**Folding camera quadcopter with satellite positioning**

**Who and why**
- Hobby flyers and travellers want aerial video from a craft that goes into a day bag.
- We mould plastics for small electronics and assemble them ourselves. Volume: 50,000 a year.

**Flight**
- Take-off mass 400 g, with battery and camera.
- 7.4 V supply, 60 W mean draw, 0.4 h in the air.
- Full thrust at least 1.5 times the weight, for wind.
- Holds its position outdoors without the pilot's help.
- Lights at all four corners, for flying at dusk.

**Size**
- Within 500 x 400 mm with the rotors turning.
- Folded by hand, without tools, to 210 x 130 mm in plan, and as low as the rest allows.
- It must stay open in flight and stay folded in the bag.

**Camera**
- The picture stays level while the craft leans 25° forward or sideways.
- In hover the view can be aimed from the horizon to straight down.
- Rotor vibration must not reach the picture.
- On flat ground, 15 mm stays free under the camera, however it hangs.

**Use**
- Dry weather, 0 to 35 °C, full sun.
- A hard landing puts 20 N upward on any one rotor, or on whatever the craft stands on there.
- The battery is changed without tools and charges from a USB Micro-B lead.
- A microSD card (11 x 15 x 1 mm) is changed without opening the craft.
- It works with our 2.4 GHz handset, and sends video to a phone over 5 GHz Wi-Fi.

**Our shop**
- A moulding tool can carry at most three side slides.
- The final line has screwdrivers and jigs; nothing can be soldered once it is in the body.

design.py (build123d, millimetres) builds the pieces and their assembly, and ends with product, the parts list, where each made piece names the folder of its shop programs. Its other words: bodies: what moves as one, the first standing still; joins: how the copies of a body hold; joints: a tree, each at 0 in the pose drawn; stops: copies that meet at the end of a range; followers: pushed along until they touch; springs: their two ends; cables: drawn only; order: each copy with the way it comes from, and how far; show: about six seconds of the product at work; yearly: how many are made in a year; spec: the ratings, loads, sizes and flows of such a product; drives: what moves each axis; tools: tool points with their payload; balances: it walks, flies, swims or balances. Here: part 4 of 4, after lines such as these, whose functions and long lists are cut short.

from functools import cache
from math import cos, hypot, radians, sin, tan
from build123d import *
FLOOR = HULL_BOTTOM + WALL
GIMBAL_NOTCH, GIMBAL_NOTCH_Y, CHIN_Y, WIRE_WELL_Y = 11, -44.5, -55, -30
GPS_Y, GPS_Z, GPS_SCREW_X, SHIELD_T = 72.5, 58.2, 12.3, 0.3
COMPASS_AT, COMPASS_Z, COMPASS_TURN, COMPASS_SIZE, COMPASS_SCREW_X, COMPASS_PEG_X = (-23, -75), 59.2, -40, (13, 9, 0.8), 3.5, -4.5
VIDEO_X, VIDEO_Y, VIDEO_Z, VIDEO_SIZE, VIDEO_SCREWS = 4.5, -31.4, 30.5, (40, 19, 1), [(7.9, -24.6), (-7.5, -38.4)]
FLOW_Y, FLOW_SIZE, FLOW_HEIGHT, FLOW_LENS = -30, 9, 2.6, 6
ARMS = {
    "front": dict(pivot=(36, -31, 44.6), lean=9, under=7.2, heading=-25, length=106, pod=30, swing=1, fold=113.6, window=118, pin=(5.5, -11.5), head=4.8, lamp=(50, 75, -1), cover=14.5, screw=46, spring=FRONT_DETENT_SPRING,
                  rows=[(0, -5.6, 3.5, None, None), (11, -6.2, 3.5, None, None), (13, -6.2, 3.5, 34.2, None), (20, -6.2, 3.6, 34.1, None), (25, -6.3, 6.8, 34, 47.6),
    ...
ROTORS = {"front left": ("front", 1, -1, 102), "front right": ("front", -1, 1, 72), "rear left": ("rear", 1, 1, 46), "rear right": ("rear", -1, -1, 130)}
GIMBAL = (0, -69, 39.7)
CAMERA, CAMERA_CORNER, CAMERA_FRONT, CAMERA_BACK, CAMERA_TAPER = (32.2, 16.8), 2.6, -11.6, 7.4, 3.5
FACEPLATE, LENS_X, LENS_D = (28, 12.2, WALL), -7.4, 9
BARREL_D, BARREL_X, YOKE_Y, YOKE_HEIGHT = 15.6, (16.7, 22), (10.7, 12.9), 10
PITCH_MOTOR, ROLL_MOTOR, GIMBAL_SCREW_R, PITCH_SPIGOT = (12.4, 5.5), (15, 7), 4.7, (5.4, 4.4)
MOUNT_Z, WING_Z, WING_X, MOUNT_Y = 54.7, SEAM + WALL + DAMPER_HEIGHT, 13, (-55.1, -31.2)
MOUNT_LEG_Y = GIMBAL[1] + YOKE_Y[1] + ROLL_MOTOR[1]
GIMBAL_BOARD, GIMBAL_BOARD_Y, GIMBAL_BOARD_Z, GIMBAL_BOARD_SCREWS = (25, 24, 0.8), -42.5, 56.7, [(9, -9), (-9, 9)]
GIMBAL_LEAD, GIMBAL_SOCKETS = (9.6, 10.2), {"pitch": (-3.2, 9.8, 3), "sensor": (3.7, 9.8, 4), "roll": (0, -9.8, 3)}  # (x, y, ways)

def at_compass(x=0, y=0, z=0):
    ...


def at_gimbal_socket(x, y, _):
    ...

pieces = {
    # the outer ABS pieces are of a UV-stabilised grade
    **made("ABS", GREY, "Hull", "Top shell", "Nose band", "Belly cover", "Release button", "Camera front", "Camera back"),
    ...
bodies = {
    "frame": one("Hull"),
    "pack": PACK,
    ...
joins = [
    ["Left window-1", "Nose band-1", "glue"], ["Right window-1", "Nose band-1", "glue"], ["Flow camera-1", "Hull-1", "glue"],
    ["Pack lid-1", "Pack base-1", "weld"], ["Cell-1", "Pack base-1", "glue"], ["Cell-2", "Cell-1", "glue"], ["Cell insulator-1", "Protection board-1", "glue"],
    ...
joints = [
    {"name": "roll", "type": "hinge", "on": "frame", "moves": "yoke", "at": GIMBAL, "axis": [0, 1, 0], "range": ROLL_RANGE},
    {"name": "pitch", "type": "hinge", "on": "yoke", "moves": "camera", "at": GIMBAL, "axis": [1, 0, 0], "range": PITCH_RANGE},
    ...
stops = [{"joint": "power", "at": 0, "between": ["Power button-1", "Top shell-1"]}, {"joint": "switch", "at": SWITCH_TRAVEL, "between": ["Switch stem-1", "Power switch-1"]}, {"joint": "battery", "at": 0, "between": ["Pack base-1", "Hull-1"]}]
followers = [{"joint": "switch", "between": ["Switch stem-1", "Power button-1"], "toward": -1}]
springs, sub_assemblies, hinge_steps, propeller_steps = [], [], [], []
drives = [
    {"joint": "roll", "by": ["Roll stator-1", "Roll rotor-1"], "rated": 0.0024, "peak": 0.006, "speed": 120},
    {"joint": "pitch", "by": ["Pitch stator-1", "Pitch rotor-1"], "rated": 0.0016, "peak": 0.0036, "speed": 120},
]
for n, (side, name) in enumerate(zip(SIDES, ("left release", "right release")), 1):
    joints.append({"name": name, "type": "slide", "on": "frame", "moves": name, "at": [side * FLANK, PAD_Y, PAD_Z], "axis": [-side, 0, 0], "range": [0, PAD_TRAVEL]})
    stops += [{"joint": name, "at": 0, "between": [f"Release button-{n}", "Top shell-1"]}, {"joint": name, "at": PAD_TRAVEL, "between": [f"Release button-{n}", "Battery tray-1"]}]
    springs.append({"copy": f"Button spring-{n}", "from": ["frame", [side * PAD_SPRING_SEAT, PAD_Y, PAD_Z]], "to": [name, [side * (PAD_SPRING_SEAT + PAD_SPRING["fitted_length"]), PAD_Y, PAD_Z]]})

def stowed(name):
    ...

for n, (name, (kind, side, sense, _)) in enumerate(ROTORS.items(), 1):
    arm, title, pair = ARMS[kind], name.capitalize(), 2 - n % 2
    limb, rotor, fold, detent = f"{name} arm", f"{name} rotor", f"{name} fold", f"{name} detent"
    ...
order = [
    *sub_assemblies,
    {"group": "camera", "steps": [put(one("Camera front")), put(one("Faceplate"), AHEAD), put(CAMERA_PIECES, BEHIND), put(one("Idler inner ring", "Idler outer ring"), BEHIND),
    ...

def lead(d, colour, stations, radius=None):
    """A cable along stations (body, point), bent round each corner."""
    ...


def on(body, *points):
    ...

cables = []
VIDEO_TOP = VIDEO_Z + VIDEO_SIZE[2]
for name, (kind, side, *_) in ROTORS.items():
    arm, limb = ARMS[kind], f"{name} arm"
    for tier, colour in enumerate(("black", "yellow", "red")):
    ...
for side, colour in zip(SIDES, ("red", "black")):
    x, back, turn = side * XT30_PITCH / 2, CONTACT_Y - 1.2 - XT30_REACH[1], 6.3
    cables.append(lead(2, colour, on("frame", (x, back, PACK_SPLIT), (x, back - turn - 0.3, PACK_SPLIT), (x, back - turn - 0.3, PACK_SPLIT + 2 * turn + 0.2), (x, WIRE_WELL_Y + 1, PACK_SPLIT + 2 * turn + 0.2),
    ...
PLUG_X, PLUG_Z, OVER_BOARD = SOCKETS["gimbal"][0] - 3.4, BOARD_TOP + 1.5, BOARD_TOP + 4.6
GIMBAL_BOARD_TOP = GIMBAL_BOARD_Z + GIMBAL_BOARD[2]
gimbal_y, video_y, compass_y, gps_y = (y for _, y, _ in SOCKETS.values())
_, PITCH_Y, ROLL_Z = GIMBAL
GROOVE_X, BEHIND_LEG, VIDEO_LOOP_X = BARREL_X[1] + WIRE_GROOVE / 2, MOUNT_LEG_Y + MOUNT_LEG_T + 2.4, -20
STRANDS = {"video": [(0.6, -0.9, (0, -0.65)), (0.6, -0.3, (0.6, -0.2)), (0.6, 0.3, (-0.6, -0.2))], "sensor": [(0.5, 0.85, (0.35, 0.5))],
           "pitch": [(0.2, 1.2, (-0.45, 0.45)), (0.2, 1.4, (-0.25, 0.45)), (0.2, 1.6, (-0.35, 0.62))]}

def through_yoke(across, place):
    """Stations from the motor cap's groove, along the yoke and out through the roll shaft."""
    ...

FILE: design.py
def from_camera(across):
    """Stations from the sensor board's terminal through the pitch shaft, in which the loose cores twist."""
    z = ROLL_Z + across
    return on("camera", (11.6, PITCH_Y - 0.4, z), (13, PITCH_Y - 0.4, z)) + on("yoke", (GROOVE_X, PITCH_Y - 0.7, z), (GROOVE_X, PITCH_Y + 3, z + 0.3))


def to_gimbal_plug(name, place):
    """Stations from behind the roll motor, under the mount and round its edge."""
    (u, v), x, mouth = place, GIMBAL_SOCKETS[name][0], at_gimbal_socket(*GIMBAL_SOCKETS[name]) * Pos(0, 1.2, 0.9)
    y, z = mouth.position.Y + 2, mouth.position.Z
    return on("frame", (u, BEHIND_LEG, ROLL_Z + v), (x * 1.3, BEHIND_LEG, MOUNT_Z - 1), (x * 1.3, y, MOUNT_Z - 1), (x, y, z), mouth)


def to_video_socket(place):
    """Stations from behind the roll motor through a loose loop, which lets the lead be plugged in while the gimbal is held above the nose"""
    (u, v), socket_y = place, VIDEO_Y - 7.6
    y, tier = BEHIND_LEG + 1 + 1.1 * u, 1.2 * u
    return on("frame", (u, y, ROLL_Z + v), (VIDEO_LOOP_X, y, ROLL_Z + tier), (VIDEO_LOOP_X, socket_y, ROLL_Z + tier), (4 * u, socket_y, VIDEO_TOP + 5 + tier), (4 * u, socket_y, VIDEO_TOP + 1.3))


for d, across, place in STRANDS["video"]:
    cables.append(lead(d, "black", from_camera(across) + through_yoke(across, place) + to_video_socket(place), 1.9))
for d, across, place in STRANDS["sensor"]:
    cables.append(lead(d, "grey", from_camera(across) + through_yoke(across, place) + to_gimbal_plug("sensor", place)))
for d, across, place in STRANDS["pitch"]:
    start = on("yoke", (BARREL_X[1] + 0.2, PITCH_Y + 3.6, ROLL_Z + across + 0.4))
    cables.append(lead(d, "red", start + through_yoke(across, place) + to_gimbal_plug("pitch", place), 1.5))
ROLL_PLUG = (at_gimbal_socket(*GIMBAL_SOCKETS["roll"]) * Pos(0, 1.2, 0.9)).position
for x in (-0.8, 0, 0.8):
    y = MOUNT_LEG_Y - 1
    cables.append(lead(0.4, "red", on("frame", (x, y, ROLL_Z + ROLL_MOTOR[0] / 2), (x, y, MOUNT_Z - 1.2), (x, MOUNT_Y[0] - 2, MOUNT_Z - 1.2), (x, MOUNT_Y[0] - 2, ROLL_PLUG.Z), (x, ROLL_PLUG.Y, ROLL_PLUG.Z))))
cables += [
    lead(1.2, "black", on("frame", (PLUG_X, gimbal_y, PLUG_Z), (6, gimbal_y, PLUG_Z + 1), (6, gimbal_y - 10, OVER_BOARD), (GIMBAL_LEAD[0], WIRE_WELL_Y + 4, OVER_BOARD), (GIMBAL_LEAD[0], GIMBAL_BOARD_Y + GIMBAL_LEAD[1], GIMBAL_BOARD_TOP + 0.6))),
    lead(1.2, "black", on("frame", (-PLUG_X, video_y, PLUG_Z), (-6, video_y, PLUG_Z + 1), (-6, video_y - 10, OVER_BOARD), (-6, VIDEO_Y + 3.6, OVER_BOARD), (-6, VIDEO_Y + 3.6, VIDEO_TOP + 1.3))),
    lead(1, "white", on("frame", (PLUG_X, compass_y, PLUG_Z), (8, compass_y, PLUG_Z + 1), (8, compass_y - 7, OVER_BOARD), (11, 0, OVER_BOARD + 0.6), (11, -30, OVER_BOARD + 1.3), (0, -58, OVER_BOARD + 1.3),
                        (-8, -65, OVER_BOARD + 1.3), at_compass(-2.5, 9.5, 3.2), at_compass(-2.5, 6, 0.4), at_compass(-2.5, COMPASS_SIZE[1] / 2, 0.4))),
    lead(1, "white", on("frame", (-PLUG_X, gps_y, PLUG_Z), (-6, gps_y, PLUG_Z + 1), (-6, gps_y + 8, OVER_BOARD), (-2.5, GPS_Y - 20, OVER_BOARD), (-2.5, GPS_Y - 10, GPS_Z + 0.6))),
    lead(0.3, "orange", on("frame", (0, FLOW_Y + FLOW_SIZE / 2, FLOOR + 2.3), (0, VIDEO_Y + 10.8, FLOOR + 2.3), (0, VIDEO_Y + 10.8, VIDEO_TOP + 0.7), (0, VIDEO_Y + 8.8, VIDEO_TOP + 0.7))),
]


def spin(turns):
    return {f"{name} rotor": sense * 360 * turns for name, (_, _, sense, _) in ROTORS.items()}


def folds(kind, share):
    return {f"{kind} {side} fold": ARMS[kind]["fold"] * share for side in ("left", "right")}


STOW_ALL = {joint: value + spin(8).get(joint, 0) for name in ROTORS for joint, value in stowed(name).items()}
show = [
    {"move": {**spin(3), "pitch": 90}, "seconds": 1.2, "steady": True},
    {"move": {**spin(6), "pitch": -25, "roll": 25}, "seconds": 1.2, "steady": True},
    {"move": {**spin(8), "pitch": 0, "roll": -25}, "seconds": 0.8, "steady": True},
    {"move": {**STOW_ALL, "roll": 0}, "seconds": 0.8},
    {"move": folds("rear", 1), "seconds": 1.2},
    {"move": folds("front", 1), "seconds": 1.2},
]

product = {
    "name": "Folding GPS camera quadcopter", "yearly": 50000, "balances": True,
    "pieces": pieces, "bodies": bodies, "joins": joins, "joints": joints, "stops": stops, "followers": followers, "springs": springs, "drives": drives,
    "tools": [{"on": "Camera front-1", "at": [LENS_X, GIMBAL[1] + CAMERA_FRONT, GIMBAL[2]], "payload_kg": 0}],
    "cables": cables, "order": order, "show": show,
    "spec": {"grams": 400, "volts": 7.4, "watts": 60, "run_hours": 0.4},
}
